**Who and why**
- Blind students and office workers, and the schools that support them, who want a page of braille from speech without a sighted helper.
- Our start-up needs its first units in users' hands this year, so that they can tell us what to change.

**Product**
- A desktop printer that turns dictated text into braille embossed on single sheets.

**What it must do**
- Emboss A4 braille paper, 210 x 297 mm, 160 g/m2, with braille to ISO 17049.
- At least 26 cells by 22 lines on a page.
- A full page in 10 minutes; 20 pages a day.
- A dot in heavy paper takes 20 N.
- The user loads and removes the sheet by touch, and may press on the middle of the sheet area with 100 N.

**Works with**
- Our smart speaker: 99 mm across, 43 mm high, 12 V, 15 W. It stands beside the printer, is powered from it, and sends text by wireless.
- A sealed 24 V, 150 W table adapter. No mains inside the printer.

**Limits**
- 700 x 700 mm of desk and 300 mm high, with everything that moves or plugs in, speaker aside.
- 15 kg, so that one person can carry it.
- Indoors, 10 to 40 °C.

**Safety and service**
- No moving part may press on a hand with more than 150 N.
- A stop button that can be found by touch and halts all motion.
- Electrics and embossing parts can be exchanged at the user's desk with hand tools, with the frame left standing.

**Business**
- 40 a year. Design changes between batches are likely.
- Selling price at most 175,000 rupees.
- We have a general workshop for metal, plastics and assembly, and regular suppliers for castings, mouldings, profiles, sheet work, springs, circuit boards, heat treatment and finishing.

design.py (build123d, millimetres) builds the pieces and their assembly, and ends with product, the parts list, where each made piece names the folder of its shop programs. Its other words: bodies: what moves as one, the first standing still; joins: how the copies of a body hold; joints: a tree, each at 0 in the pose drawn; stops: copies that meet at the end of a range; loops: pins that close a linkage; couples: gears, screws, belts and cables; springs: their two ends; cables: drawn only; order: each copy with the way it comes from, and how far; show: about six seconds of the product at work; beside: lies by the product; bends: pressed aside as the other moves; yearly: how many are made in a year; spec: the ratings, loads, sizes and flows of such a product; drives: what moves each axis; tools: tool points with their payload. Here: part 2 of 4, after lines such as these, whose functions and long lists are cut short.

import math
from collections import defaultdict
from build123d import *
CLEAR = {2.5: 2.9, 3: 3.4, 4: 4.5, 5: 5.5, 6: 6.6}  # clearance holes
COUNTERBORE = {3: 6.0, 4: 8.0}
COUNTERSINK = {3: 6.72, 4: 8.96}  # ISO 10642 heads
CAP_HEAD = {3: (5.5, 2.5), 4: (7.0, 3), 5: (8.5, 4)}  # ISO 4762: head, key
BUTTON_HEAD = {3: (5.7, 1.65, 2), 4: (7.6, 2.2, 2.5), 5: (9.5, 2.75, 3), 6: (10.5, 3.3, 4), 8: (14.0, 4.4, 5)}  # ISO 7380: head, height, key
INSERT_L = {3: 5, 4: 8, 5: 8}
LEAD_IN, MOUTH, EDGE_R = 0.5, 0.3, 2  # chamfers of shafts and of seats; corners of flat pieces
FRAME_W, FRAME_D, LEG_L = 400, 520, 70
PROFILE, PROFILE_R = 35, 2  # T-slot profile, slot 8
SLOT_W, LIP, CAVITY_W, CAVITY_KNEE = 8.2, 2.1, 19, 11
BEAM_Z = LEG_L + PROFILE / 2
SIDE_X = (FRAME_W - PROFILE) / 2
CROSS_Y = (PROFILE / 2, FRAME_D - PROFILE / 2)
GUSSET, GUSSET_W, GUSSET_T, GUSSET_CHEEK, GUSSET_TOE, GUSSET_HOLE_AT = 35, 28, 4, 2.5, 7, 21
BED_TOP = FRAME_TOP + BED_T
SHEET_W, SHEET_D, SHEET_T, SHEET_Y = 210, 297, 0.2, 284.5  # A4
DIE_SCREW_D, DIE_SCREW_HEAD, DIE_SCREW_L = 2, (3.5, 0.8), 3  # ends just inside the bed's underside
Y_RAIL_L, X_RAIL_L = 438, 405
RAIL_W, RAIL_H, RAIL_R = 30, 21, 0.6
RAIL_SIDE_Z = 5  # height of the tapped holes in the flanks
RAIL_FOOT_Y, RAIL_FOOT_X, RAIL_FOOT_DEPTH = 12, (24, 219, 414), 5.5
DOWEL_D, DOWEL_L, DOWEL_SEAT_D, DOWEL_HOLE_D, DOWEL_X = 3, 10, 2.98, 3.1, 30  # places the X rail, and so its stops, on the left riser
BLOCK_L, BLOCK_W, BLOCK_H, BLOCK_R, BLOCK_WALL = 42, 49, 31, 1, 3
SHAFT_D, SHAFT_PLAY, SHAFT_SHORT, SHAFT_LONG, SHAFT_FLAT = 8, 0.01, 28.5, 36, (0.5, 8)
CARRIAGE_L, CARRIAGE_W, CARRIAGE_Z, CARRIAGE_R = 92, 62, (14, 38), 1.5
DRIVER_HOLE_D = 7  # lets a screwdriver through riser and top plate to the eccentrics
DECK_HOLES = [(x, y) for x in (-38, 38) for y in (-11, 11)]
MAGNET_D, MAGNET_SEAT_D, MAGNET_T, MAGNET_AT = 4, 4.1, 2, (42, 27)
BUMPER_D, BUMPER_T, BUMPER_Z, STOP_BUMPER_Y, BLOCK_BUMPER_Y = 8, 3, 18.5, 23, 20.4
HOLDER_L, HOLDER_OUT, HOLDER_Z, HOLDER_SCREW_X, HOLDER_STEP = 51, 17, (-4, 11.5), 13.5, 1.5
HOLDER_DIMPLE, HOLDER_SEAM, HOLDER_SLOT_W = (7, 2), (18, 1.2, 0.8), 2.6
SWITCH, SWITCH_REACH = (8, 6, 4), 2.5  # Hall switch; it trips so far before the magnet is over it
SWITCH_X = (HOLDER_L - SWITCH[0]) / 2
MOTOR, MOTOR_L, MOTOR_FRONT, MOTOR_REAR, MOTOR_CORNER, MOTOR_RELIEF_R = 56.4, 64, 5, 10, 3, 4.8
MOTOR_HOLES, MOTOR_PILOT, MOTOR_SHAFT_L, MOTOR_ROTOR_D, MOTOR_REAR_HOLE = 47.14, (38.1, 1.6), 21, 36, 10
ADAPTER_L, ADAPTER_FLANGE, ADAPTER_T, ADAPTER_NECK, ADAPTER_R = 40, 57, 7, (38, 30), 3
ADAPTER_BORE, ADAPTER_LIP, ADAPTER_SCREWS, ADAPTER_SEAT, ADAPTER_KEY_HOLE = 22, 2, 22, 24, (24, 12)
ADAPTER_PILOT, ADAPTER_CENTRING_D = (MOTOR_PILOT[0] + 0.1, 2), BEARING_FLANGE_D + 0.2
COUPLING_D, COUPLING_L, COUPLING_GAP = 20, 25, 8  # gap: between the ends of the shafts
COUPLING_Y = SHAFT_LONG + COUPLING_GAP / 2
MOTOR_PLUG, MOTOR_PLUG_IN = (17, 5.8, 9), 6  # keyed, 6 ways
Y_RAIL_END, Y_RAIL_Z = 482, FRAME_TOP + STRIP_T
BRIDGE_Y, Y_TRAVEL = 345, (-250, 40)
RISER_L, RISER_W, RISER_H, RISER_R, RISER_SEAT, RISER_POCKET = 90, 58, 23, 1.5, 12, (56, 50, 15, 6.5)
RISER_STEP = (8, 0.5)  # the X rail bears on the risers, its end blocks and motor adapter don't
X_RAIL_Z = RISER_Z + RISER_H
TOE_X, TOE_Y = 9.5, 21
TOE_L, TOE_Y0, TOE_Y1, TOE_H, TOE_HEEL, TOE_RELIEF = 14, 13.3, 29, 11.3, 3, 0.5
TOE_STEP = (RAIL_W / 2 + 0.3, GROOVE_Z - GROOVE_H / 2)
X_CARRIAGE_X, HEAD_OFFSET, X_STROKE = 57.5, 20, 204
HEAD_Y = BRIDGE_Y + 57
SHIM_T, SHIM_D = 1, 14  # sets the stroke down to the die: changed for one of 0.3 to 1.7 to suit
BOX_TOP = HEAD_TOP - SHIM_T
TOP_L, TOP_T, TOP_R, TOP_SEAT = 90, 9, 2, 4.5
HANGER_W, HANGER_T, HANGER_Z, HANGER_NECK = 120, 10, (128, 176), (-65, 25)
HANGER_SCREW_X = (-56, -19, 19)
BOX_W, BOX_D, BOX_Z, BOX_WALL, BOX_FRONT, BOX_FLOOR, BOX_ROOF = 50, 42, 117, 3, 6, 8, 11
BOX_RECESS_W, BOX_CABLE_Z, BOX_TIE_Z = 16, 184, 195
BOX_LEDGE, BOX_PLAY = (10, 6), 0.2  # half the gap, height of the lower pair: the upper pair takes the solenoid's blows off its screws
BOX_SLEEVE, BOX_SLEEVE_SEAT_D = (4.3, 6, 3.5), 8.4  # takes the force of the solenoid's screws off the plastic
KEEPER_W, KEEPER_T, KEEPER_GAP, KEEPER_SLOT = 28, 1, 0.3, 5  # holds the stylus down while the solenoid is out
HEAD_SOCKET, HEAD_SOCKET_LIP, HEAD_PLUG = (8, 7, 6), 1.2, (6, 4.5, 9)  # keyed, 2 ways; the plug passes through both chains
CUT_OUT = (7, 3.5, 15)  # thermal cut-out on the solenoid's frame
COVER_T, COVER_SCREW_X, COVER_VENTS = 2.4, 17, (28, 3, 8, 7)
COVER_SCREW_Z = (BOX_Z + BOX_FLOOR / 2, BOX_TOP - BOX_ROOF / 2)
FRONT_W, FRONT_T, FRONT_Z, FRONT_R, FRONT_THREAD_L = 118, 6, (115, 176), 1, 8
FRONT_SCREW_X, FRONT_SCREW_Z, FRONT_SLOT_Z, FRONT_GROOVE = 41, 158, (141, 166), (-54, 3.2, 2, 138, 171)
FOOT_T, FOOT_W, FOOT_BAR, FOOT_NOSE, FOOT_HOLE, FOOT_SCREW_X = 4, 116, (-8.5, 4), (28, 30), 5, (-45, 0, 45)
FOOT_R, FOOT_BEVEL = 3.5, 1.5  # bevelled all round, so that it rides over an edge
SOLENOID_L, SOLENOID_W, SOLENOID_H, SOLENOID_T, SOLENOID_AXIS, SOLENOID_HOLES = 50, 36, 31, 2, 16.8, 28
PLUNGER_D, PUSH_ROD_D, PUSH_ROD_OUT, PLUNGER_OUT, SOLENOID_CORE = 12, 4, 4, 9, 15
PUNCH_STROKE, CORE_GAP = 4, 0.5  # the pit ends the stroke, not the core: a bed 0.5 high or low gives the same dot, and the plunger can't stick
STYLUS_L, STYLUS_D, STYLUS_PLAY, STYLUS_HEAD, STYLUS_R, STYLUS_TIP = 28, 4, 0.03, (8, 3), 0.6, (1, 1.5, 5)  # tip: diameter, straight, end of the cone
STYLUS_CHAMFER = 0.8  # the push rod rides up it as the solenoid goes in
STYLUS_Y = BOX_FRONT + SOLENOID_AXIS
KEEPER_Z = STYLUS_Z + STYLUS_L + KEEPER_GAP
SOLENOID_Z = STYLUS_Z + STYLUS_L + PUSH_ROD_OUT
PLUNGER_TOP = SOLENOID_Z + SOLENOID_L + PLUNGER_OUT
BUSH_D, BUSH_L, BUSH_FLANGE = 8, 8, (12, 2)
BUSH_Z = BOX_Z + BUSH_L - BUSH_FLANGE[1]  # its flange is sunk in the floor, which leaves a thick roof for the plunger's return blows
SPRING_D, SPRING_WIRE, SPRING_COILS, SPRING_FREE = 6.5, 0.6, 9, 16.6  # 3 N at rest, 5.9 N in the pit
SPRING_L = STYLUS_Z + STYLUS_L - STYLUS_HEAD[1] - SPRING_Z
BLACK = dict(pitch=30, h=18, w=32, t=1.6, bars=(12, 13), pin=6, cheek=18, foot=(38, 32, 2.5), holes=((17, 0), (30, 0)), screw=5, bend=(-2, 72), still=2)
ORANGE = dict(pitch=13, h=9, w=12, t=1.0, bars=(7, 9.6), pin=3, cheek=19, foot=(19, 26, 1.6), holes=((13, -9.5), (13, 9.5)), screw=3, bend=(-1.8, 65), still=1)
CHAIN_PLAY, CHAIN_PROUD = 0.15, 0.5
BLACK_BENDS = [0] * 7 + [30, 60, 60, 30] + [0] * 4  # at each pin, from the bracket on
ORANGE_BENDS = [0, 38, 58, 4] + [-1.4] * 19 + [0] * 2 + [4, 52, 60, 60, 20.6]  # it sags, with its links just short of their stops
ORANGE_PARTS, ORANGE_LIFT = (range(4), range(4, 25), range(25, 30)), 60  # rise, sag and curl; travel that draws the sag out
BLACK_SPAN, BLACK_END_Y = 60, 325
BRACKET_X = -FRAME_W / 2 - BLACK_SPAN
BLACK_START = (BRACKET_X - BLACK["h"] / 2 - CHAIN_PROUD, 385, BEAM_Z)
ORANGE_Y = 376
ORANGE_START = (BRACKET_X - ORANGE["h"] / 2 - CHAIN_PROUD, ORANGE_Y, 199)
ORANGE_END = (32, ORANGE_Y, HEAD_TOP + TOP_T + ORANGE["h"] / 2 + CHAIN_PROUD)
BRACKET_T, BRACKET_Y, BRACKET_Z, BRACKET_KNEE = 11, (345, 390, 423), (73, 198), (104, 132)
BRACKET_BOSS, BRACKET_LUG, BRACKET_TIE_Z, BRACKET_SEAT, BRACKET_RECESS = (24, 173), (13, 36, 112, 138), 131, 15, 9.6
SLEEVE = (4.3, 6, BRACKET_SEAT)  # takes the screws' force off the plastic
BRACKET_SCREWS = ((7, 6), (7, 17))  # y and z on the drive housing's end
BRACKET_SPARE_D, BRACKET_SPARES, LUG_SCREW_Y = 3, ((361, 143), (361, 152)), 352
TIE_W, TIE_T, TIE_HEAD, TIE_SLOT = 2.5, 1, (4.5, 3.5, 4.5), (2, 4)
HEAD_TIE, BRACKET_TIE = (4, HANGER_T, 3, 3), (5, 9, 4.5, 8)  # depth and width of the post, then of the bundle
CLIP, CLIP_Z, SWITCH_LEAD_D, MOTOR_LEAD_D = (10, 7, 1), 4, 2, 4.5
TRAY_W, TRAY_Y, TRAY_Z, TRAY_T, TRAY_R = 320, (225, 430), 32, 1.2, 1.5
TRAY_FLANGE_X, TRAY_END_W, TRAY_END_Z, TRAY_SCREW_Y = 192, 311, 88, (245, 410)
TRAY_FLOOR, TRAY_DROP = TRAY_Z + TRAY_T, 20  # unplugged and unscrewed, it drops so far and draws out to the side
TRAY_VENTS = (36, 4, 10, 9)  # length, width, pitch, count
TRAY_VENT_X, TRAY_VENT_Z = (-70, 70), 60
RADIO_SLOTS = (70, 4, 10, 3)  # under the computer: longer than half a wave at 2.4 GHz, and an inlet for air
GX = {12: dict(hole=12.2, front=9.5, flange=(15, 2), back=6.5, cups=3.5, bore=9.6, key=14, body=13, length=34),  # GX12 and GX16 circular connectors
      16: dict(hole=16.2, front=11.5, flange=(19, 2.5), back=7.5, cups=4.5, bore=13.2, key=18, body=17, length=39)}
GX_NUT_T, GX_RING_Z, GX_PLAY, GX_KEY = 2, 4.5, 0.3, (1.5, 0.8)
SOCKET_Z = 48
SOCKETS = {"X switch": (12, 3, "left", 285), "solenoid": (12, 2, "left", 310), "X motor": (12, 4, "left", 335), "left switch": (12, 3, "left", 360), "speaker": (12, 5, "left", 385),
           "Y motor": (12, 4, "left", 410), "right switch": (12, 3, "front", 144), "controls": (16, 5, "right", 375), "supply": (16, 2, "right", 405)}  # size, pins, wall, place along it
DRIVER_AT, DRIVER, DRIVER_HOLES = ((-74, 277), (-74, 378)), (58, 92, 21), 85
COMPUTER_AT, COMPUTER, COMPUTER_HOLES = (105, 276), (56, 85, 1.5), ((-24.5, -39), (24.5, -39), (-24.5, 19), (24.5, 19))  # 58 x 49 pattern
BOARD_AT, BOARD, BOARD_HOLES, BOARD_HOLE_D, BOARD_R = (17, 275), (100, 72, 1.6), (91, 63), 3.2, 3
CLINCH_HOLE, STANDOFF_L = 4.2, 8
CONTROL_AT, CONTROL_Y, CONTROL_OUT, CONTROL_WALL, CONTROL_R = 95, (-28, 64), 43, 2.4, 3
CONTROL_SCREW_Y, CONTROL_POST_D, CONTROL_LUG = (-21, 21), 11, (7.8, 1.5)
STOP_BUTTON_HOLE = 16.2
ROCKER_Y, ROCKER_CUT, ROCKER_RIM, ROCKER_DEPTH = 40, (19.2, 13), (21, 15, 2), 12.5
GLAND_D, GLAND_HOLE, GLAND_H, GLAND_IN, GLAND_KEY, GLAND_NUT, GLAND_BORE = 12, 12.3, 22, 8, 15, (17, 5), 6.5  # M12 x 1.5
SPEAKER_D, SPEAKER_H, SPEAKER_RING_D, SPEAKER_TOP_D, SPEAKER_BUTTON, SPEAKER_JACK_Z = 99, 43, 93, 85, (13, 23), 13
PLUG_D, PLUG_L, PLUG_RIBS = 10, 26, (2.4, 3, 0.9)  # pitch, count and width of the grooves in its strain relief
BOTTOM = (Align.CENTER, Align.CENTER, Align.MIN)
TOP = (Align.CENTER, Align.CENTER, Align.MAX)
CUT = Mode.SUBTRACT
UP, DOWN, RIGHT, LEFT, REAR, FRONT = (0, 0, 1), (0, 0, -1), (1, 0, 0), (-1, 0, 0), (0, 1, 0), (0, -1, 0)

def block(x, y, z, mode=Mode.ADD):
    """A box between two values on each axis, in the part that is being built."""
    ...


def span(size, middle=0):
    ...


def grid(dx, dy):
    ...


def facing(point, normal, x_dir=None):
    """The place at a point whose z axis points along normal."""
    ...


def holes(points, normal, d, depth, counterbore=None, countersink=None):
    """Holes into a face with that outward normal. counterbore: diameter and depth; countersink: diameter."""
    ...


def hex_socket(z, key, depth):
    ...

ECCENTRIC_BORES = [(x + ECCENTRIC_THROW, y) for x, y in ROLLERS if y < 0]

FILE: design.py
def make_switch_holder():
    """Seats on the rail's flank at y = 0; either end takes the switch."""
    low, high = HOLDER_Z
    seat_y = MAGNET_AT[1] - RAIL_W / 2
    with BuildPart() as holder:
        block(span(HOLDER_L), (0, HOLDER_OUT), HOLDER_Z)
        chamfer(holder.edges().filter_by(Axis.Z).group_by(Axis.Y)[-1], 0.8)
        with BuildSketch(Plane.YZ):  # clears the rail strip
            Polygon((0, low), (HOLDER_STEP, low), (HOLDER_STEP, 0), (0, HOLDER_STEP), align=None)
        extrude(amount=HOLDER_L / 2, both=True, mode=CUT)
        holes([(x, HOLDER_OUT, RAIL_SIDE_Z) for x in span(2 * HOLDER_SCREW_X)], REAR, CLEAR[3], HOLDER_OUT)
        holes([(0, HOLDER_OUT / 2, high)], UP, *HOLDER_DIMPLE)
        for side in (-1, 1):
            block(span(HOLDER_SEAM[1], side * HOLDER_SEAM[0]), (0, HOLDER_OUT), (high - HOLDER_SEAM[2], high), CUT)
            block(span(SWITCH[0] + 0.2, side * SWITCH_X), span(SWITCH[1] + 0.3, seat_y), (high - SWITCH[2], high), CUT)
            block((side * (SWITCH_X - HOLDER_SLOT_W / 2), side * HOLDER_L), span(HOLDER_SLOT_W, seat_y), HOLDER_Z, CUT)  # the lead is laid in from the end
    return holder.part


def make_home_switch():
    with BuildPart() as switch:
        Box(*SWITCH, align=TOP)
    return switch.part


# ================================================================ motors
def motor_section():
    with BuildSketch() as section:
        Rectangle(MOTOR, MOTOR)
        corner = MOTOR_HOLES / 2 - MOTOR_RELIEF_R
        with Locations(*grid(2 * corner + MOTOR, 2 * corner + MOTOR)):
            RectangleRounded(MOTOR, MOTOR, MOTOR_RELIEF_R, mode=CUT)
        fillet([v for v in section.vertices() if max(abs(v.X), abs(v.Y)) > MOTOR / 2 - 0.01], 2)
    return section.sketch


def make_motor_front_cap():
    """NEMA 23 flange; its face lies on z = 0."""
    with BuildPart() as cap:
        with BuildSketch():
            RectangleRounded(MOTOR, MOTOR, MOTOR_CORNER)
        extrude(amount=-MOTOR_FRONT)
        Cylinder(MOTOR_PILOT[0] / 2, MOTOR_PILOT[1], align=BOTTOM)
        Cylinder(SHAFT_D / 2 + 0.03, 4 * MOTOR_FRONT, mode=CUT)
        holes([(x, y, 0) for x, y in grid(MOTOR_HOLES, MOTOR_HOLES)], UP, 5.1, MOTOR_FRONT)
    return cap.part


def make_motor_stator():
    with BuildPart() as stator:
        extrude(Plane.XY.offset(-MOTOR_FRONT) * motor_section(), amount=MOTOR_FRONT + MOTOR_REAR - MOTOR_L)
        Cylinder(MOTOR_ROTOR_D / 2 + 0.2, 2 * MOTOR_L, mode=CUT)
    return stator.part


def make_motor_rear_cap():
    with BuildPart() as cap:
        extrude(Plane.XY.offset(-MOTOR_L) * motor_section(), amount=MOTOR_REAR)
        chamfer(cap.edges().group_by(Axis.Z)[0], 0.8)
        holes([(0, 0, -MOTOR_L)], DOWN, SHAFT_D + 0.06, MOTOR_REAR, counterbore=(MOTOR_REAR_HOLE, 6))
        block(span(MOTOR_PLUG[0]), (-MOTOR / 2, MOTOR_PLUG_IN - MOTOR / 2), span(MOTOR_PLUG[1], MOTOR_REAR / 2 - MOTOR_L), CUT)  # the socket for its plug
    return cap.part


def make_motor_plug():
    """z = 0 is the socket's mouth."""
    with BuildPart() as plug:
        with Locations((0, 0, -MOTOR_PLUG_IN)):
            Box(*MOTOR_PLUG, align=BOTTOM)
    return plug.part


def make_motor_rotor():
    with BuildPart() as rotor:
        with Locations((0, 0, MOTOR_SHAFT_L)):
            Cylinder(SHAFT_D / 2, MOTOR_SHAFT_L + MOTOR_L - 5, align=TOP)
        chamfer(rotor.edges().filter_by(GeomType.CIRCLE), LEAD_IN)
        with Locations((0, 0, -MOTOR_FRONT - 0.1)):
            Cylinder(MOTOR_ROTOR_D / 2, MOTOR_L - MOTOR_FRONT - MOTOR_REAR - 0.2, align=TOP)
    return rotor.part


def make_motor_adapter():
    """Seats on the drive housing at z = 0, centred by the bearing's flange; its outer face is NEMA 23."""
    with BuildPart() as adapter:
        with BuildSketch():
            RectangleRounded(*ADAPTER_NECK, ADAPTER_R)
        extrude(amount=ADAPTER_L)
        with BuildSketch(Plane.XY.offset(ADAPTER_L)):
            RectangleRounded(ADAPTER_FLANGE, ADAPTER_FLANGE, ADAPTER_R)
        extrude(amount=-ADAPTER_T)
        holes([(0, 0, ADAPTER_L)], UP, ADAPTER_BORE, ADAPTER_L - ADAPTER_LIP, counterbore=ADAPTER_PILOT)
        holes([(0, 0, 0)], DOWN, ADAPTER_CENTRING_D, ADAPTER_LIP)
        holes([(x, y, ADAPTER_L) for x, y in grid(ADAPTER_SCREWS, ADAPTER_SCREWS)], UP, CLEAR[3], ADAPTER_L, counterbore=(COUNTERBORE[3], ADAPTER_L - ADAPTER_SEAT))
        holes([(x, y, ADAPTER_L) for x, y in grid(MOTOR_HOLES, MOTOR_HOLES)], UP, 5, ADAPTER_T)
        with BuildSketch(Plane.XZ):  # a key reaches the coupling's screws from below
            with Locations((0, COUPLING_Y - BLOCK_W / 2)):
                SlotOverall(*ADAPTER_KEY_HOLE, rotation=90)
        extrude(amount=ADAPTER_NECK[1], mode=CUT)
    return adapter.part


def make_coupling():
    with BuildPart() as coupling:
        Cylinder(COUPLING_D / 2, COUPLING_L)
        chamfer(coupling.edges().filter_by(GeomType.CIRCLE), LEAD_IN)
        Cylinder(SHAFT_D / 2 - 1, COUPLING_L, mode=CUT)
        for z in span(COUPLING_GAP - 1):
            with Locations((0, 0, z)):
                Cylinder(COUPLING_D, 1, mode=CUT)
                Cylinder(COUPLING_D / 2 - 1.5, 1)
                Cylinder(SHAFT_D / 2 - 1, 1, mode=CUT)
        for end in (-1, 1):  # bore, slit and clamping screw at each end
            holes([(0, 0, end * COUPLING_L / 2)], (0, 0, end), SHAFT_D, (COUPLING_L - COUPLING_GAP) / 2 + 1)
            block(span(1), (0, COUPLING_D), (end * 5.5, end * COUPLING_L), CUT)
            with Locations(facing((2.5, 6.4, end * 9), RIGHT)):
                Cylinder(2.6, 6, align=BOTTOM, mode=CUT)
                Cylinder(2.3, 2.5, align=BOTTOM)
                Cylinder(1.25, 5, align=TOP)
    return coupling.part


# ================================================================ bridge
RISER_DOWEL = (RAIL_FOOT_Y, X_RAIL_L / 2 - SIDE_X - DOWEL_X)


def make_riser():
    with BuildPart() as riser:
        with BuildSketch():
            RectangleRounded(RISER_L, RISER_W, RISER_R)
        extrude(amount=RISER_H)
        with BuildSketch():
            RectangleRounded(*RISER_POCKET[:2], RISER_POCKET[3])
        extrude(amount=RISER_POCKET[2], mode=CUT)
        holes([(x, y, RISER_H) for x, y in DECK_HOLES], UP, CLEAR[4], RISER_H, counterbore=(COUNTERBORE[4], RISER_H - RISER_SEAT))
        holes([(x, TOE_X, RISER_H) for x in span(2 * TOE_Y)], UP, 4, RISER_H)
        holes([(x, y, RISER_H) for x, y in ECCENTRIC_BORES], UP, DRIVER_HOLE_D, RISER_H)
        holes([(*RISER_DOWEL, RISER_H)], UP, DOWEL_SEAT_D, RISER_H)
        block(span(RISER_L), (RISER_W / 2 - RISER_STEP[0], RISER_W), (RISER_H - RISER_STEP[1], RISER_H), CUT)
    return riser.part


def make_toe_clamp():
    """y from the rail's middle: the toe bears in the side groove, the heel on the riser."""
    with BuildPart() as clamp:
        block(span(TOE_L), (TOE_Y0, TOE_Y1), (0, TOE_H))
        block(span(TOE_L), (0, TOE_STEP[0]), (0, TOE_STEP[1]), CUT)
        block(span(TOE_L), (0, TOE_Y1 - TOE_HEEL), (0, TOE_RELIEF), CUT)
        holes([(0, TOE_Y, TOE_H)], UP, CLEAR[4], TOE_H)
    return clamp.part


BRACKET_HOLES = [(BRIDGE_Y + y, X_RAIL_Z + z) for y, z in BRACKET_SCREWS]
BLACK_INSERTS = [(BLACK_START[1] + x, BEAM_Z) for x, _ in BLACK["holes"]]
ORANGE_INSERTS = [(ORANGE_Y + z, ORANGE_START[2] - x) for x, z in ORANGE["holes"]]


def make_chain_bracket():
    """x = 0 is its outer face, which both chains are screwed to; y and z as in the product."""
    reach = -X_RAIL_L / 2 - BLOCK_L - BRACKET_X
    front, neck, rear = BRACKET_Y
    lug = front + BRACKET_LUG[1]
    post = (BRACKET_TIE[1] - BRACKET_LUG[0], lug - BRACKET_TIE[0])
    with BuildPart() as bracket:
        with BuildSketch(Plane.YZ) as side:
            Polygon((front, BRACKET_Z[0]), (rear, BRACKET_Z[0]), (rear, BRACKET_KNEE[0]), (neck, BRACKET_KNEE[1]), (neck, BRACKET_Z[1]), (front, BRACKET_Z[1]), align=None)
            fillet(side.vertices().group_by(Axis.X)[1] + side.vertices().group_by(Axis.X)[2], 3)
        extrude(amount=BRACKET_T)
        block((0, reach), (front, front + BRACKET_BOSS[0]), (BRACKET_BOSS[1], BRACKET_Z[1]))
        block((-BRACKET_LUG[0], 0), (front, lug), BRACKET_LUG[2:])
        block((-BRACKET_LUG[0], post[0] + TIE_SLOT[0]), (post[1] - TIE_SLOT[0], lug), span(TIE_SLOT[1], BRACKET_TIE_Z), CUT)
        block((-BRACKET_LUG[0], post[0]), (post[1], lug), span(TIE_SLOT[1], BRACKET_TIE_Z))  # the cables are tied to this post
        holes([(0, y, z) for y, z in BRACKET_HOLES], LEFT, SLEEVE[1], reach, counterbore=(BRACKET_RECESS, reach - BRACKET_SEAT))
        holes([(0, y, z) for y, z in BLACK_INSERTS], LEFT, 6, BRACKET_T)
        holes([(0, y, z) for y, z in ORANGE_INSERTS], LEFT, 4, INSERT_L[3] + 2)
        holes([(-BRACKET_LUG[0] / 2, LUG_SCREW_Y, BRACKET_LUG[3])], UP, 4, INSERT_L[3] + 2)
        holes([(0, y, z) for y, z in BRACKET_SPARES], LEFT, BRACKET_SPARE_D, BRACKET_T)
    return bracket.part


# ================================================================ head
TOP_Y = (-CARRIAGE_W / 2, HEAD_Y - BRIDGE_Y + HANGER_T)
TOP_HANGER_HOLES = [(HEAD_OFFSET + x, HEAD_Y - BRIDGE_Y + HANGER_T / 2) for x in HANGER_SCREW_X]
TOP_CHAIN_HOLES = [(ORANGE_END[0] - X_CARRIAGE_X - x, ORANGE_Y - BRIDGE_Y + z) for x, z in ORANGE["holes"]]
SOLENOID_SCREW_Z = span(SOLENOID_HOLES, SOLENOID_Z + SOLENOID_L / 2)
COVER_SCREWS = [(x, z) for z in COVER_SCREW_Z for x in span(2 * COVER_SCREW_X)]


def make_top_plate():
    """Lies on the X carriage, x and y from the carriage's middle."""
    with BuildPart() as plate:
        with BuildSketch():
            with Locations((0, sum(TOP_Y) / 2)):
                RectangleRounded(TOP_L, TOP_Y[1] - TOP_Y[0], TOP_R)
        extrude(amount=TOP_T)
        holes([(x, y, TOP_T) for x, y in DECK_HOLES + TOP_HANGER_HOLES], UP, CLEAR[4], TOP_T, counterbore=(COUNTERBORE[4], TOP_T - TOP_SEAT))
        holes([(x, y, TOP_T) for x, y in TOP_CHAIN_HOLES], UP, 3, TOP_T)
        holes([(x, y, TOP_T) for x, y in ECCENTRIC_BORES], UP, DRIVER_HOLE_D, TOP_T)
    return plate.part


def make_head_shim():
    """Its slots open to the front: it is drawn out to the rear once the three screws are slack."""
    with BuildPart() as shim:
        with BuildSketch():
            with Locations((sum(HANGER_NECK) / 2, SHIM_D / 2)):
                Rectangle(HANGER_NECK[1] - HANGER_NECK[0], SHIM_D)
            with Locations(*[(x, 0) for x in HANGER_SCREW_X]):
                SlotCenterToCenter(HANGER_T, CLEAR[4], rotation=90, mode=CUT)
        extrude(amount=SHIM_T)
    return shim.part


def make_head_box():
    inside = span(BOX_W - 2 * BOX_WALL)
    with BuildPart() as box:
        block(span(HANGER_W), (0, HANGER_T), HANGER_Z)
        block(HANGER_NECK, (0, HANGER_T), (HANGER_Z[1], BOX_TOP))
        block(span(BOX_W), (0, BOX_D), (BOX_Z, BOX_TOP))
        block(inside, (BOX_FRONT, BOX_D), (BOX_Z + BOX_FLOOR, BOX_TOP - BOX_ROOF), CUT)
        for wall in inside:
            for heights in ((SOLENOID_Z - BOX_LEDGE[1], SOLENOID_Z - BOX_PLAY), (SOLENOID_Z + SOLENOID_L, BOX_TOP)):
                block((wall, math.copysign(BOX_LEDGE[0], wall)), (BOX_FRONT, BOX_FRONT + SOLENOID_H), heights)
        block(span(KEEPER_W + 2 * BOX_PLAY), (BOX_FRONT, BOX_D), (KEEPER_Z, KEEPER_Z + KEEPER_T + BOX_PLAY), CUT)
        block(span(TIE_SLOT[0], HANGER_NECK[0] + HEAD_TIE[0] + TIE_SLOT[0] / 2), (0, HANGER_T), span(TIE_SLOT[1], BOX_TIE_Z), CUT)
        block(span(BOX_RECESS_W), (HANGER_T + 4, BOX_D), (BUSH_Z, PLUNGER_TOP + BUMPER_T), CUT)
        holes([(0, STYLUS_Y, BOX_Z)], DOWN, BUSH_D, BOX_FLOOR)
        holes([(0, 0, z) for z in SOLENOID_SCREW_Z], FRONT, BOX_SLEEVE[1], BOX_FRONT, counterbore=(BOX_SLEEVE_SEAT_D, BOX_FRONT - BOX_SLEEVE[2]))
        block((-BOX_W / 2, inside[0]), (BOX_D - HEAD_SOCKET[0], BOX_D), span(HEAD_SOCKET[1] + BOX_PLAY, BOX_CABLE_Z), CUT)  # the socket slides in; the cover shuts the notch
        holes([(x, 0, FRONT_SCREW_Z) for x in span(2 * FRONT_SCREW_X)], FRONT, 5, HANGER_T)  # seats of the brass inserts
        holes([(x, HANGER_T / 2, BOX_TOP) for x in HANGER_SCREW_X], UP, 5, INSERT_L[4] + 0.5)
        holes([(x, BOX_D, z) for x, z in COVER_SCREWS], REAR, 4, INSERT_L[3] + 2)
    return box.part


def make_keeper():
    """Lies flat in the grooves of the lower ledges; the push rod enters its slot from the rear."""
    with BuildPart() as keeper:
        with BuildSketch():
            with Locations((0, BOX_FRONT)):
                Rectangle(KEEPER_W, BOX_D - BOX_FRONT, align=(Align.CENTER, Align.MIN))
            with Locations((0, BOX_D)):
                SlotCenterToCenter(2 * (BOX_D - STYLUS_Y), KEEPER_SLOT, rotation=90, mode=CUT)
        extrude(amount=KEEPER_T)
    return keeper.part


def make_head_socket():
    """z = 0 is the outer face of the wall that its two lips straddle."""
    width, height, out = HEAD_SOCKET
    with BuildPart() as socket:
        block(span(width), span(height), (-BOX_WALL - HEAD_SOCKET_LIP, out))
        for face, way in ((0, 1), (-BOX_WALL, -1)):
            block(span(width), span(height + 4), (face, face + way * HEAD_SOCKET_LIP))
        block(span(HEAD_PLUG[0]), span(HEAD_PLUG[1]), (0, out), CUT)
    return socket.part


def make_head_plug():
    with BuildPart() as plug:
        Box(*HEAD_PLUG, align=BOTTOM)
    return plug.part


def make_cut_out():
    with BuildPart() as cut_out:
        Box(*CUT_OUT)
    return cut_out.part


def make_head_cover():
    """Lies flat; y is the height above the box's underside."""
    height = BOX_TOP - BOX_Z
    with BuildPart() as cover:
        with BuildSketch():
            with Locations((0, height / 2)):
                RectangleRounded(BOX_W, height, 1.5)
                with GridLocations(0, COVER_VENTS[2], 1, COVER_VENTS[3]):
                    SlotOverall(*COVER_VENTS[:2], mode=CUT)
        extrude(amount=COVER_T)
        holes([(x, z - BOX_Z, COVER_T) for x, z in COVER_SCREWS], UP, CLEAR[3], COVER_T)
    return cover.part


def make_front_plate():
    """Lies flat, its back on z = 0; y is the height above its lower edge."""
    x, width, depth, low, high = FRONT_GROOVE
    with BuildPart() as plate:
        with BuildSketch():
            RectangleRounded(FRONT_W, FRONT_Z[1] - FRONT_Z[0], FRONT_R, align=(Align.CENTER, Align.MIN))
            with Locations(*[(x, sum(FRONT_SLOT_Z) / 2 - FRONT_Z[0]) for x in span(2 * FRONT_SCREW_X)]):
                SlotCenterToCenter(FRONT_SLOT_Z[1] - FRONT_SLOT_Z[0], CLEAR[4], rotation=90, mode=CUT)
        extrude(amount=FRONT_T)
        with BuildSketch(Plane.XY.offset(FRONT_T)):
            with Locations((x, (low + high) / 2 - FRONT_Z[0])):
                SlotCenterToCenter(high - low, width, rotation=90)
        extrude(amount=-depth, mode=CUT)
        holes([(x, 0, FRONT_T / 2) for x in FOOT_SCREW_X], FRONT, 3, FRONT_THREAD_L)
    return plate.part


def make_stripper_foot():
    with BuildPart() as foot:
        with BuildSketch() as plan:
            with Locations((0, FOOT_BAR[0])):
                Rectangle(FOOT_W, FOOT_BAR[1] - FOOT_BAR[0], align=(Align.CENTER, Align.MIN))
                Rectangle(FOOT_NOSE[0], FOOT_NOSE[1] - FOOT_BAR[0], align=(Align.CENTER, Align.MIN))
            fillet(plan.vertices(), FOOT_R)
            with Locations((0, STYLUS_Y)):
                Circle(FOOT_HOLE / 2, mode=CUT)
        extrude(amount=FOOT_T)
        chamfer(foot.faces().sort_by(Axis.Z)[0].outer_wire().edges(), FOOT_BEVEL)
        holes([(x, -FRONT_T / 2, 0) for x in FOOT_SCREW_X], DOWN, CLEAR[3], FOOT_T, countersink=COUNTERSINK[3])
    return foot.part


def make_stylus():
    """The tip is at z = 0; its ball presses the sheet into a pit of the die."""
    tip, shank, head = STYLUS_TIP[0] / 2, (STYLUS_D - STYLUS_PLAY) / 2, STYLUS_HEAD[0] / 2
    with BuildPart() as stylus:
        with BuildSketch(Plane.XZ) as half:
            with BuildLine():
                RadiusArc((0, 0), (tip, tip), -tip)
                Polyline((tip, tip), (tip, STYLUS_TIP[1]), (shank, STYLUS_TIP[2]), (shank, STYLUS_L - STYLUS_HEAD[1]), (head, STYLUS_L - STYLUS_HEAD[1]), (head, STYLUS_L), (0, STYLUS_L), (0, 0))
            make_face()
            fillet(half.vertices().sort_by_distance((shank, STYLUS_L - STYLUS_HEAD[1], 0))[0], STYLUS_R)
            chamfer(half.vertices().sort_by_distance((head, STYLUS_L, 0))[0], STYLUS_CHAMFER)
        revolve(axis=Axis.Z)
    return stylus.part


def make_return_spring():
    with BuildPart() as spring:
        Cylinder(SPRING_D / 2, SPRING_L, align=BOTTOM)
        Cylinder(SPRING_D / 2 - SPRING_WIRE, SPRING_L, align=BOTTOM, mode=CUT)
    return spring.part


def make_guide_bush():
    with BuildPart() as bush:
        Cylinder(BUSH_D / 2, BUSH_L - BUSH_FLANGE[1], align=TOP)
        chamfer(bush.edges().group_by(Axis.Z)[0], 0.2)
        Cylinder(BUSH_FLANGE[0] / 2, BUSH_FLANGE[1], align=BOTTOM)
        Cylinder(STYLUS_D / 2, 3 * BUSH_L, mode=CUT)
    return bush.part


def make_solenoid_frame():
    """The plunger's axis is z, and the frame's lower end lies on z = 0."""
    back = (-SOLENOID_AXIS, SOLENOID_H - SOLENOID_AXIS)
    with BuildPart() as frame:
        block(span(SOLENOID_W), back, (0, SOLENOID_L))
        block(span(SOLENOID_W), (back[0] + SOLENOID_T, back[1]), (SOLENOID_T, SOLENOID_L - SOLENOID_T), CUT)
        Cylinder(PLUNGER_D / 2, SOLENOID_CORE, align=BOTTOM)
        Cylinder(PUSH_ROD_D / 2 + 0.05, SOLENOID_CORE, align=BOTTOM, mode=CUT)
        holes([(0, 0, SOLENOID_L)], UP, PLUNGER_D + 0.1, SOLENOID_T)
        holes([(0, back[0], z) for z in span(SOLENOID_HOLES, SOLENOID_L / 2)], FRONT, 4, SOLENOID_T)
    return frame.part


def make_solenoid_coil():
    radius, length = SOLENOID_H - SOLENOID_AXIS, SOLENOID_L - 2 * SOLENOID_T
    with BuildPart() as coil:
        with Locations((0, 0, SOLENOID_L / 2)):
            Cylinder(radius - 0.4, length)
            with Locations(*[(0, 0, z) for z in span(length - 1)]):
                Box(SOLENOID_W - 0.5, 2 * radius, 1)
            Cylinder(PLUNGER_D / 2 + 0.05, length, mode=CUT)
    return coil.part


def make_solenoid_plunger():
    """Drawn switched off: it sinks by the stroke, and stops short of the core."""
    foot = SOLENOID_CORE + CORE_GAP + PUNCH_STROKE
    with BuildPart() as plunger:
        with Locations((0, 0, foot)):
            Cylinder(PLUNGER_D / 2, SOLENOID_L + PLUNGER_OUT - foot, align=BOTTOM)
            Cylinder(PUSH_ROD_D / 2, foot + PUSH_ROD_OUT, align=TOP)
    return plunger.part


# ================================================================ drag chains: x along the link, z along its pins, +y toward the inside of the bend
def chain_plates(size, x0, x1, pins):
    """The two side plates from x0 to their round end at x1: inner ones with pins, or outer ones with holes."""
    out = size["w"] / 2
    face = out - size["t"] - CHAIN_PLAY if pins else out
    with BuildPart() as plates:
        for side in (-1, 1):
            block((x0, x1), span(size["h"]), (side * face, side * (face - size["t"])))
            with Locations(facing((x1, 0, side * face), (0, 0, side))):
                Cylinder(size["h"] / 2, size["t"], align=TOP)
                if pins:
                    Cylinder(size["pin"] / 2, out - face, align=BOTTOM)
                else:
                    Cylinder(size["pin"] / 2 + CHAIN_PLAY, size["t"], align=TOP, mode=CUT)
    return plates.part


def chain_room(size):
    """Half the clear width inside a link, and how far its solid middle keeps from a pin."""
    return size["w"] / 2 - 2 * size["t"] - CHAIN_PLAY, size["h"] / 2 + 2 * CHAIN_PLAY


def make_chain_link(size):
    pitch, half = size["pitch"], size["h"] / 2
    inside, keep = chain_room(size)
    with BuildPart() as link:
        add([chain_plates(size, pitch / 2, 0, True), chain_plates(size, pitch / 2, pitch, False)])
        block((keep, pitch - keep), (-half, half), span(size["w"]))
        block((keep, pitch - keep), (size["t"] - half, half - size["t"]), (-inside, inside), CUT)
        for side, bar in zip((1, -1), size["bars"]):
            block(span(bar, pitch / 2), (side * half, side * (half - size["t"])), span(2 * (inside - CHAIN_PLAY)))
    return link.part


def make_chain_end(size, pins):
    """An open end link: it lies at +x of its pins with the foot outside the bend, or at -x of its holes with the foot inside."""
    way, half = 1 if pins else -1, size["h"] / 2
    length, width, thick = size["foot"]
    inside, keep = chain_room(size)
    sole = -way * (half + CHAIN_PROUD)
    with BuildPart() as end:
        add(chain_plates(size, way * size["cheek"], 0, pins))
        for side in (-1, 1):
            block((way * keep, way * size["cheek"]), (-half, half), (side * inside, side * size["w"] / 2))
        block((way * keep, way * length), (sole, sole + way * thick), span(width))
        holes([(way * x, sole, z) for x, z in size["holes"]], (0, -way, 0), CLEAR[size["screw"]], thick)
    return end.part


def chain_pins(size, bends):
    """Each pin of a chain that starts at the origin along x."""
    pins, heading = [(0.0, 0.0)], 0
    for bend in bends:
        heading += math.radians(bend)
        pins.append((pins[-1][0] + size["pitch"] * math.cos(heading), pins[-1][1] + size["pitch"] * math.sin(heading)))
    return pins

def closed_bends(size, bends, goal, gives):
    """The nearest bends with the same sum that bring the last pin to the goal; gives says how freely each pin yields."""
    for _ in range(12):
        *pins, (x, y) = chain_pins(size, bends)
        mx, my = (sum(g * pin[i] for g, pin in zip(gives, pins)) / sum(gives) for i in (0, 1))
        arms = [(py - my, mx - px) for px, py in pins]
        a, b, c = (sum(g * arm[i] * arm[j] for g, arm in zip(gives, arms)) for i, j in ((0, 0), (0, 1), (1, 1)))
        dx, dy = goal[0] - x, goal[1] - y
        u, v = (c * dx - b * dy) / (a * c - b * b), (a * dy - b * dx) / (a * c - b * b)
        bends = [bend + g * math.degrees(u * ax + v * ay) for bend, g, (ax, ay) in zip(bends, gives, arms)]
    return bends


def rolled(values, links):
    """A value for each pin, moved so many links toward the chain's far end."""
    return [sum(value * max(0, 1 - abs(j + links - k)) for j, value in enumerate(values)) for k in range(len(values))]


def black_bends(y):
    """The loop rolls along by half of the bridge's travel."""
    loop = rolled(BLACK_BENDS, y / 2 / BLACK["pitch"])
    return closed_bends(BLACK, loop, (BLACK_START[1] + y - BLACK_END_Y, BLACK_SPAN), loop)


def orange_bends(x):
    """As the head moves away the sag is drawn out, and the curl rolls along by half of the travel."""
    links, lift = x / 2 / ORANGE["pitch"], min(1, abs(x) / ORANGE_LIFT)
    rise, sag, curl = ([bend if part.start <= k < part.stop else 0 for k, bend in enumerate(ORANGE_BENDS)] for part in ORANGE_PARTS)
    shape = [(1 - 0.18 * lift) * a + (1 - lift) * b for a, b in zip(rise, sag)]
    bends = [a + b * (sum(ORANGE_BENDS) - sum(shape)) / sum(curl) for a, b in zip(shape, rolled(curl, links))]
    gives = [0] + rolled([1] * len(bends), links)[1:]
    return closed_bends(ORANGE, bends, (ORANGE_END[2] - ORANGE_START[2], ORANGE_END[0] + x - ORANGE_START[0]), gives)


# ================================================================ electrics
def moved(points, by):
    return [(by[0] + x, by[1] + y) for x, y in points]


DRIVER_SCREWS = [(x, y + dy) for x, y in DRIVER_AT for dy in span(DRIVER_HOLES)]
COMPUTER_SCREWS = moved(COMPUTER_HOLES, COMPUTER_AT)
BOARD_SCREWS = moved(grid(*BOARD_HOLES), BOARD_AT)
TRAY_SCREWS = [(x, y) for x in (-SIDE_X, SIDE_X) for y in TRAY_SCREW_Y]
TRAY_SIDE_Y = (TRAY_Y[0] + TRAY_T + TRAY_R + 1, TRAY_Y[1] - TRAY_T - TRAY_R - 1)
TRAY_VENT_ROW = [(k - (TRAY_VENTS[3] - 1) / 2) * TRAY_VENTS[2] + x for x in TRAY_VENT_X for k in range(TRAY_VENTS[3])]
RADIO_SLOT_AT = moved([((k - (RADIO_SLOTS[3] - 1) / 2) * RADIO_SLOTS[2], 0) for k in range(RADIO_SLOTS[3])], COMPUTER_AT)


def socket_place(name):
    """On the inside of the tray's wall, with z outward and y up."""
    wall, along = SOCKETS[name][2:]
    side = TRAY_W / 2 - TRAY_T
    point, out, across = {"left": ((-side, along), LEFT, FRONT), "right": ((side, along), RIGHT, REAR), "front": ((along, TRAY_Y[0] + TRAY_T), FRONT, RIGHT)}[wall]
    return facing((*point, SOCKET_Z), out, across)


def make_tray():
    """In the product's coordinates: a hat section that hangs under the side beams, with both end walls folded up."""
    half, outer, middle = TRAY_W / 2, TRAY_R + TRAY_T, sum(TRAY_Y) / 2
    with BuildPart() as tray:
        with BuildSketch(Plane.XZ.offset(-TRAY_SIDE_Y[1])) as hat:
            right = [(half, TRAY_Z), (half, LEG_L - TRAY_T), (TRAY_FLANGE_X, LEG_L - TRAY_T), (TRAY_FLANGE_X, LEG_L), (half - TRAY_T, LEG_L), (half - TRAY_T, TRAY_FLOOR)]
            Polygon(*right, *[(-x, z) for x, z in reversed(right)], align=None)
            for corners, radius in (((right[0], right[4]), outer), ((right[1], right[5]), TRAY_R)):
                fillet([v for v in hat.vertices() if any(math.dist((abs(v.X), v.Y), c) < 0.01 for c in corners)], radius)
        extrude(amount=TRAY_SIDE_Y[1] - TRAY_SIDE_Y[0])
        with BuildSketch(Plane.YZ):
            with Locations((middle, TRAY_END_Z)):
                RectangleRounded(TRAY_Y[1] - TRAY_Y[0], 2 * (TRAY_END_Z - TRAY_Z), outer)
                RectangleRounded(TRAY_Y[1] - TRAY_Y[0] - 2 * TRAY_T, 2 * (TRAY_END_Z - TRAY_FLOOR), TRAY_R, mode=CUT)
                Rectangle(FRAME_D, TRAY_END_Z, align=(Align.CENTER, Align.MIN), mode=CUT)
        extrude(amount=TRAY_END_W / 2, both=True)
        with BuildSketch(Plane.XZ):
            with Locations(*[(x, TRAY_VENT_Z) for x in TRAY_VENT_ROW]):
                SlotOverall(*TRAY_VENTS[:2], rotation=90)
        extrude(amount=-FRAME_D, mode=CUT)
        with BuildSketch(Plane.XY.offset(TRAY_Z)):
            with Locations(*RADIO_SLOT_AT):
                SlotOverall(*RADIO_SLOTS[:2], rotation=90)
        extrude(amount=TRAY_T, mode=CUT)
        holes([(x, y, LEG_L) for x, y in TRAY_SCREWS], UP, CLEAR[6], TRAY_T)
        holes([(x, y, TRAY_FLOOR) for x, y in DRIVER_SCREWS + COMPUTER_SCREWS + BOARD_SCREWS], UP, CLINCH_HOLE, TRAY_T)
        for name, (size, *_) in SOCKETS.items():
            with Locations(socket_place(name)):
                Cylinder(GX[size]["hole"] / 2, TRAY_T, align=BOTTOM, mode=CUT)
    return tray.part


def make_interface_board():
    with BuildPart() as board:
        with BuildSketch():
            RectangleRounded(*BOARD[:2], BOARD_R)
            with GridLocations(*BOARD_HOLES, 2, 2):
                Circle(BOARD_HOLE_D / 2, mode=CUT)
        extrude(amount=BOARD[2])
    return board.part


def make_computer():
    t = COMPUTER[2]
    with BuildPart() as computer:
        with BuildSketch():
            RectangleRounded(*COMPUTER[:2], 3)
            with Locations(*COMPUTER_HOLES):
                Circle(1.35, mode=CUT)
        extrude(amount=t)
        block((-27, -22), (-35.5, 15.5), (t, t + 8.5))  # 40-pin header
        block((-11, 4), (-20, -5), (t, t + 2.4))  # processor
        block((-26, -11), (25, 44), (t, t + 15.5))  # two USB stacks and Ethernet
        block((-8.5, 6.5), (25, 44), (t, t + 15.5))
        block((10, 26), (23, 44), (t, t + 13.5))
        for y in (-31, -16.5, -3):
            block((21, 29), span(8, y), (t, t + 3.2))
    return computer.part


def make_stepper_driver():
    width, length, height = DRIVER
    with BuildPart() as driver:
        Box(width, length, 2.5, align=BOTTOM)
        Box(width, length - 15, height, align=BOTTOM)
        block((-width / 2 - 9, -width / 2), (-36, -16), (5, 16))  # signal plug
        block((-width / 2 - 9, -width / 2), (2, 36), (5, 16))  # motor and supply plug
        for x in range(-18, 19, 6):
            block(span(3, x), span(length - 30), (height - 3, height), CUT)
        holes([(0, y, 2.5) for y in span(DRIVER_HOLES)], UP, CLEAR[3], 2.5)
    return driver.part


def make_socket(size):
    """The panel's back lies on its flange at z = 0."""
    gx = GX[size]
    with BuildPart() as socket:
        Cylinder(size / 2, gx["front"], align=BOTTOM)
        Cylinder(gx["flange"][0] / 2, gx["flange"][1], align=TOP)
        Cylinder(size / 2, gx["back"], align=TOP)
        Cylinder(size / 4, gx["back"] + gx["cups"], align=TOP)  # solder cups
        holes([(0, 0, gx["front"])], UP, gx["bore"], gx["front"] - 1)
        block(span(GX_KEY[0]), (gx["bore"] / 2 - GX_KEY[1], size / 2 - 1), (0, gx["front"]))
    return socket.part


def make_socket_nut(size):
    with BuildPart() as nut:
        with BuildSketch(Plane.XY.offset(TRAY_T)):
            RegularPolygon(GX[size]["key"] / 2, 6, major_radius=False)
            Circle(size / 2, mode=CUT)
        extrude(amount=GX_NUT_T)
    return nut.part


def make_plug(size):
    """Placed like its socket."""
    gx = GX[size]
    with BuildPart() as plug:
        with Locations((0, 0, GX_RING_Z)):
            Cylinder(gx["flange"][0] / 2, gx["front"], align=BOTTOM)
            Cylinder(size / 2, gx["front"] - GX_RING_Z, align=BOTTOM, mode=CUT)
        with Locations((0, 0, gx["front"])):
            Cylinder(gx["body"] / 2, gx["length"] + 1 - gx["front"], align=BOTTOM)
            Cylinder((gx["bore"] - GX_PLAY) / 2, gx["front"] - 1, align=TOP)
        chamfer(plug.edges().group_by(Axis.Z)[-1], 2)
        block(span(GX_KEY[0] + GX_PLAY), (gx["bore"] / 2 - GX_KEY[1] - GX_PLAY, gx["bore"] / 2), (0, gx["front"]), CUT)
    return plug.part


def make_control_box():
    """Open toward the beam, which it lies on at z = 0; x runs to the rear and y up."""
    length, middle, inside = CONTROL_Y[1] - CONTROL_Y[0], sum(CONTROL_Y) / 2, CONTROL_OUT - CONTROL_WALL
    with BuildPart() as box:
        with BuildSketch():
            with Locations((middle, 0)):
                RectangleRounded(length, PROFILE, CONTROL_R)
        extrude(amount=CONTROL_OUT)
        chamfer(box.edges().group_by(Axis.Z)[-1], LEAD_IN)
        block(span(length - 2 * CONTROL_WALL, middle), span(PROFILE - 2 * CONTROL_WALL), (0, inside), CUT)
        with Locations(*[(x, 0) for x in CONTROL_SCREW_Y]):
            Cylinder(CONTROL_POST_D / 2, inside, align=BOTTOM)
        block((CONTROL_Y[0], CONTROL_SCREW_Y[0]), span(CONTROL_POST_D), (0, inside))
        for end, way in zip(CONTROL_Y, (1, -1)):  # lugs that enter the beam's slot
            block((end, end + way * CONTROL_WALL), span(CONTROL_LUG[0]), (-CONTROL_LUG[1], 0))
        holes([(x, 0, CONTROL_OUT) for x in CONTROL_SCREW_Y], UP, CLEAR[5], CONTROL_OUT)
        holes([(0, 0, CONTROL_OUT)], UP, STOP_BUTTON_HOLE, CONTROL_WALL)
        holes([(CONTROL_Y[1], 0, CONTROL_OUT / 2)], RIGHT, GLAND_HOLE, CONTROL_WALL)
        block(span(ROCKER_CUT[1], ROCKER_Y), span(ROCKER_CUT[0]), (inside, CONTROL_OUT), CUT)
    return box.part


def make_power_switch():
    """Its rim seats on z = 0."""
    with BuildPart() as switch:
        Box(*ROCKER_RIM, align=BOTTOM)
        Box(ROCKER_CUT[0] - 0.2, ROCKER_CUT[1] - 0.2, ROCKER_DEPTH, align=TOP)
        with Locations((0, 0, -ROCKER_DEPTH), (7, 0, -ROCKER_DEPTH)):
            Box(0.8, 4.8, 7, align=TOP)
        with Locations(Location((0, 0, ROCKER_RIM[2]), (0, 9, 0))):
            Box(16, 10, 3.6)
        with BuildSketch(Plane.XZ):
            for side in (-1, 1):  # snaps
                edge, under = ROCKER_CUT[0] / 2, -CONTROL_WALL - 0.1
                Polygon(*[(side * (edge - 0.5), under), (side * (edge - 0.5), under - 7), (side * (edge + 0.6), under)][::side], align=None)
        extrude(amount=3, both=True)
    return switch.part


def make_stop_button_body():
    with BuildPart() as body:
        Cylinder(10, 5, align=BOTTOM)
        fillet(body.edges().group_by(Axis.Z)[-1], 1.2)
        Cylinder(8, 9.5, align=TOP)
        with Locations((0, 0, 5)):
            Cylinder(6.5, 9, align=BOTTOM)
        with Locations((0, 0, 13)):
            Cylinder(15, 14, align=BOTTOM)
        fillet(body.edges().group_by(Axis.Z)[-1], 7)
    return body.part


def make_stop_button_nut():
    with BuildPart() as nut:
        with BuildSketch(Plane.XY.offset(-CONTROL_WALL)):
            RegularPolygon(9.5, 8, major_radius=False)
            Circle(8, mode=CUT)
        extrude(amount=-4)
    return nut.part


def make_stop_button_contacts():
    with BuildPart() as contacts:
        block(span(20), span(20), (-15.5, -9.5))
        block(span(17.3), span(17.8), (-28, -15.5))
        with Locations(*[(x, y, -28) for x, y in grid(8.8, 13.3)]):
            Box(2.8, 0.5, 6, align=TOP)
    return contacts.part


def make_grommet(hole, bore, flange, thick, panel):
    with BuildPart() as grommet:
        with Locations((0, 0, thick / 2), (0, 0, -panel - thick / 2)):
            Cylinder(flange / 2, thick)
        fillet(grommet.edges().filter_by(GeomType.CIRCLE), 0.4 * thick)
        Cylinder(hole / 2, panel, align=TOP)
        Cylinder(bore / 2, flange, mode=CUT)
        fillet(grommet.edges().filter_by(GeomType.CIRCLE).filter_by(lambda edge: edge.radius < bore / 2 + 0.01), 0.2 * thick)
    return grommet.part


def make_cable_gland():
    """It seats on z = 0."""
    with BuildPart() as gland:
        Cylinder(GLAND_D / 2, GLAND_IN, align=TOP)
        Cylinder(0.48 * GLAND_KEY, GLAND_H, align=BOTTOM)
        fillet(gland.edges().group_by(Axis.Z)[-1], 3)
        for z, height in ((0, 3.5), (6, 10)):
            with BuildSketch(Plane.XY.offset(z)):
                RegularPolygon(GLAND_KEY / 2, 6, major_radius=False)
            extrude(amount=height)
        holes([(0, 0, GLAND_H)], UP, GLAND_BORE, GLAND_H + GLAND_IN)
    return gland.part


def make_gland_nut():
    with BuildPart() as nut:
        with BuildSketch(Plane.XY.offset(-CONTROL_WALL)):
            RegularPolygon(GLAND_NUT[0] / 2, 6, major_radius=False)
            Circle(GLAND_D / 2, mode=CUT)
        extrude(amount=-GLAND_NUT[1])
    return nut.part


def make_cable_tie(depth, width, height, bundle):
    """Drawn tight round a post at -x and the cables that lie on its face at x = 0."""
    side = [(-depth, width / 2), (0, width / 2), (height, bundle / 2)]
    with BuildSketch() as inside:
        Polygon(*[(x, -y) for x, y in side], *reversed(side), align=None)
    with BuildPart() as tie:
        with BuildSketch():
            offset(inside.sketch, TIE_T)
            add(inside.sketch, mode=CUT)
        extrude(amount=TIE_W / 2, both=True)
        block((height + TIE_T / 2, height + TIE_HEAD[1]), span(TIE_HEAD[0]), (-TIE_W / 2, TIE_HEAD[2] - TIE_W / 2))
    return tie.part


def make_lead_clip(d):
    """Sticks on z = 0; the lead runs along x."""
    with BuildPart() as clip:
        Box(*CLIP, align=BOTTOM)
        with Locations(Location((0, 0, CLIP[2] + d / 2), (0, 90, 0))):
            Cylinder(d / 2 + 0.8, CLIP[0] / 2)
            Cylinder(d / 2 + 0.05, CLIP[0], mode=CUT)
        block(span(CLIP[0]), span(0.6 * d), (CLIP[2] + d / 2, CLIP[2] + 2 * d), CUT)
    return clip.part


# ================================================================ speaker
def make_speaker_body():
    radius = SPEAKER_D / 2
    with BuildPart() as body:
        with BuildSketch(Plane.XZ):
            with BuildLine():
                Line((0, 0), (radius - 14, 0))
                ThreePointArc((radius - 14, 0), (radius - 4.5, 5), (radius - 0.5, 15))
                ThreePointArc((radius - 0.5, 15), (radius - 0.3, 28), (SPEAKER_RING_D / 2, SPEAKER_H - 4))
                Polyline((SPEAKER_RING_D / 2, SPEAKER_H - 4), (0, SPEAKER_H - 4), (0, 0))
            make_face()
        revolve(axis=Axis.Z)
        holes([(radius, 0, SPEAKER_JACK_Z)], RIGHT, 4, 12, counterbore=(PLUG_D + 0.4, 3))
    return body.part


def make_speaker_light_ring():
    with BuildPart() as ring:
        with Locations((0, 0, SPEAKER_H - 4)):
            Cone(SPEAKER_RING_D / 2, SPEAKER_TOP_D / 2 + 1, 3.4, align=BOTTOM)
            Cylinder(SPEAKER_TOP_D / 2, 4, align=BOTTOM, mode=CUT)
    return ring.part


def make_speaker_top():
    d, radius = SPEAKER_BUTTON
    with BuildPart() as top:
        with Locations((0, 0, SPEAKER_H)):
            Cylinder(SPEAKER_TOP_D / 2, 4, align=TOP)
        fillet(top.edges().group_by(Axis.Z)[-1], 0.6)
        with BuildSketch(Plane.XY.offset(SPEAKER_H)):  # the seams of the four buttons
            with PolarLocations(radius, 4, 5):
                Circle(d / 2)
                Circle(d / 2 - 0.6, mode=CUT)
        extrude(amount=-0.8, mode=CUT)
    return top.part


def make_speaker_plug():
    with BuildPart() as plug:
        Cylinder(2, 9, align=TOP)
        Cylinder(PLUG_D / 2, PLUG_L - 10, align=BOTTOM)
        with Locations((0, 0, PLUG_L - 10)):
            Cone(3.5, 2.4, 10, align=BOTTOM)
        pitch, count, width = PLUG_RIBS
        with Locations(*[(0, 0, PLUG_L - k * pitch) for k in range(1, count + 1)]):
            Cylinder(PLUG_D / 2, width, mode=CUT)
            Cylinder(2, width)
    return plug.part


# ================================================================ standard parts
def make_cap_screw(d, length):
    with BuildPart() as screw:
        Cylinder(CAP_HEAD[d][0] / 2, d, align=BOTTOM)
        Cylinder(d / 2, length, align=TOP)
        chamfer(screw.edges().group_by(Axis.Z)[0] + screw.edges().group_by(Axis.Z)[-1], 0.1 * d)
        hex_socket(d, CAP_HEAD[d][1], 0.55 * d)
    return screw.part


def make_button_screw(d, length):
    head, height, key = BUTTON_HEAD[d]
    with BuildPart() as screw:
        with BuildSketch(Plane.XZ):
            with BuildLine():
                Polyline((0.2 * head, height), (0, height), (0, -length), (0.4 * d, -length), (d / 2, 0.1 * d - length), (d / 2, 0), (head / 2, 0), (head / 2, 0.15 * height))
                RadiusArc((head / 2, 0.15 * height), (0.2 * head, height), -0.55 * head)
            make_face()
        revolve(axis=Axis.Z)
        hex_socket(height, key, 0.6 * height)
    return screw.part


def make_countersunk_screw(d, length):
    with BuildPart() as screw:
        Cylinder(d / 2, length, align=TOP)
        chamfer(screw.edges().group_by(Axis.Z)[0], 0.1 * d)
        Cone(d / 2, COUNTERSINK[d] / 2, (COUNTERSINK[d] - d) / 2, align=TOP)
        hex_socket(0, BUTTON_HEAD[d][2], 0.44 * d)
    return screw.part


def make_pan_screw():
    with BuildPart() as screw:
        Cylinder(2.5, 2.1, align=BOTTOM)
        fillet(screw.edges().group_by(Axis.Z)[-1], 1.1)
        Cylinder(1.25, 6, align=TOP)
        with Locations((0, 0, 2.1)):
            Box(2.6, 0.6, 2, mode=CUT)
            Box(0.6, 2.6, 2, mode=CUT)
    return screw.part


def make_set_screw():
    with BuildPart() as screw:
        Cylinder(2, 4, align=TOP)
        chamfer(screw.edges().group_by(Axis.Z)[0], 0.6)
        hex_socket(0, 2, 1.5)
    return screw.part


def make_ring(bore, outside, height, align=BOTTOM):
    """Washers, sleeves, heat-set inserts and standoffs."""
    with BuildPart() as ring:
        Cylinder(outside / 2, height, align=align)
        Cylinder(bore / 2, height, align=align, mode=CUT)
    return ring.part


def make_pin(d, length, edge):
    """Dowels and magnet."""
    with BuildPart() as pin:
        Cylinder(d / 2, length, align=BOTTOM)
        chamfer(pin.edges().filter_by(GeomType.CIRCLE), edge)
    return pin.part


def make_die_screw():
    """Its thin flat head seats on z = 0."""
    head, height = DIE_SCREW_HEAD
    with BuildPart() as screw:
        Cylinder(head / 2, height, align=BOTTOM)
        Cylinder(DIE_SCREW_D / 2, DIE_SCREW_L, align=TOP)
        with Locations((0, 0, height)):
            Box(1.8, 0.4, 0.5, align=TOP, mode=CUT)
            Box(0.4, 1.8, 0.5, align=TOP, mode=CUT)
    return screw.part


def make_clinch_nut():
    with BuildPart() as nut:
        Cylinder(3.15, 1.5, align=BOTTOM)
        Cylinder(CLINCH_HOLE / 2, 0.9, align=TOP)
        Cylinder(1.5, 4, mode=CUT)
    return nut.part


def make_bumper():
    with BuildPart() as bumper:
        Cone(0.42 * BUMPER_D, BUMPER_D / 2, BUMPER_T, align=TOP)
    return bumper.part


# ================================================================ where each copy goes, what moves with it, and the order of assembly
PLACES, BODIES = defaultdict(list), defaultdict(list, frame=[])
JOINS, JOINTS, COUPLES, LOOPS = [], [], [], []


def fit(name, body, *places):
    """Books copies of a piece onto a body, and gives their names."""
    first = len(PLACES[name]) + 1
    PLACES[name] += places
    copies = [f"{name}-{first + k}" for k in range(len(places))]
    BODIES[body] += copies
    return copies


def join(copies, others, how):
    JOINS.extend([copy, other, how] for copy, other in zip(copies, others * len(copies)))
    return copies


def at(place, point=(0, 0, 0)):
    return [round(v, 3) + 0 for v in (place * Pos(*point)).position]


def way(place, direction):
    return [round(v, 4) + 0 for v in (place * Pos(*direction)).position - place.position]


def put(copies, direction=None, travel=30):
    return {"put": copies, "from": list(direction), "travel": travel} if direction else {"put": copies}


def screws(name, body, places, travel=None):
    """The step that drives screws, which all point one way."""
    return put(fit(name, body, *places), way(places[0], UP), travel or int(name.split(",")[0].split("x")[-1]) + 2)


def tie(name, body, place, post):
    return {"put": join(fit(name, body, place), post, "tie"), "in_place": "tied"}


def aside(name, steps, direction, travel):
    """What is built aside as a group, and then put in."""
    return [{"group": name, "steps": steps}, put(["@" + name], direction, travel)]


def hinge(name, on, moves, place, **words):
    JOINTS.append({"name": name, "type": "hinge", "on": on, "moves": moves, "at": at(place), "axis": way(place, UP), **words})


# ---------------------------------------------------------------- drag chains
def drag_chain(colour, size, bends, start, far_body):
    """Links from the bridge's bracket to the far end. Gives the copies, each link's body and place, and the places of both ends' screws."""
    pins, heading, before, links = chain_pins(size, bends), 0, "bridge", []
    copies = fit(f"{colour} chain hole end", before, start)
    for number, (pin, bend) in enumerate(zip(pins, bends), 1):
        heading += bend
        body, place = f"{colour.lower()} link {number}" if number > size["still"] else before, start * Location((*pin, 0), (0, 0, heading))
        copies += fit(f"{colour} chain link", body, place)
        if body == before:  # the first links are hinged like the rest, but stay straight over the whole travel
            join(copies[-1:], copies[-2:-1], "linked")
        else:
            hinge(body, before, body, place, range=[round(limit - bend, 2) for limit in size["bend"]], limp=True)
        links.append((body, place))
        before = body
    end = start * Location((*pins[-1], 0), (0, 0, heading))
    copies += fit(f"{colour} chain pin end", far_body, end)
    LOOPS.append({"between": [before, far_body], "at": at(end), "axis": way(end, UP)})
    sole = size["h"] / 2 + CHAIN_PROUD - size["foot"][2]
    return copies, links, [[place * facing((side * x, -side * sole, z), (0, side, 0), RIGHT) for x, z in size["holes"]] for place, side in ((start, -1), (end, 1))]


BLACK_CHAIN, BLACK_LINKS, BLACK_FEET = drag_chain("Black", BLACK, black_bends(0), facing(BLACK_START, UP, FRONT), "frame")
ORANGE_CHAIN, ORANGE_LINKS, ORANGE_FEET = drag_chain("Orange", ORANGE, orange_bends(0), facing(ORANGE_START, REAR, UP), "head")


# ---------------------------------------------------------------- frame
Y_MODULES = [Location((x, Y_RAIL_END, Y_RAIL_Z), (0, 0, -90)) for x in span(2 * SIDE_X)]
X_MODULE = Pos(-X_RAIL_L / 2, BRIDGE_Y, X_RAIL_Z)
CORNERS = [(x, y) for y in CROSS_Y for x in span(2 * SIDE_X)]
GUSSETS = {(x, y): [facing(Vector(x, y, LEG_L) + along * PROFILE / 2, DOWN, along) for along in (Vector(0, math.copysign(1, FRAME_D / 2 - y), 0), Vector(math.copysign(1, -x), 0, 0))] for x, y in CORNERS}
IN_SLOT, IN_BEAM, IN_LEG = Pos(0, 0, -LIP), Pos(GUSSET_HOLE_AT, 0, 0), facing((0, 0, GUSSET_HOLE_AT), RIGHT, UP)
ON_GUSSET, ON_BED = Pos(0, 0, GUSSET_T), Pos(0, SHEET_Y, BED_TOP)
CONTROL = facing((FRAME_W / 2, CONTROL_AT, BEAM_Z), RIGHT, REAR)
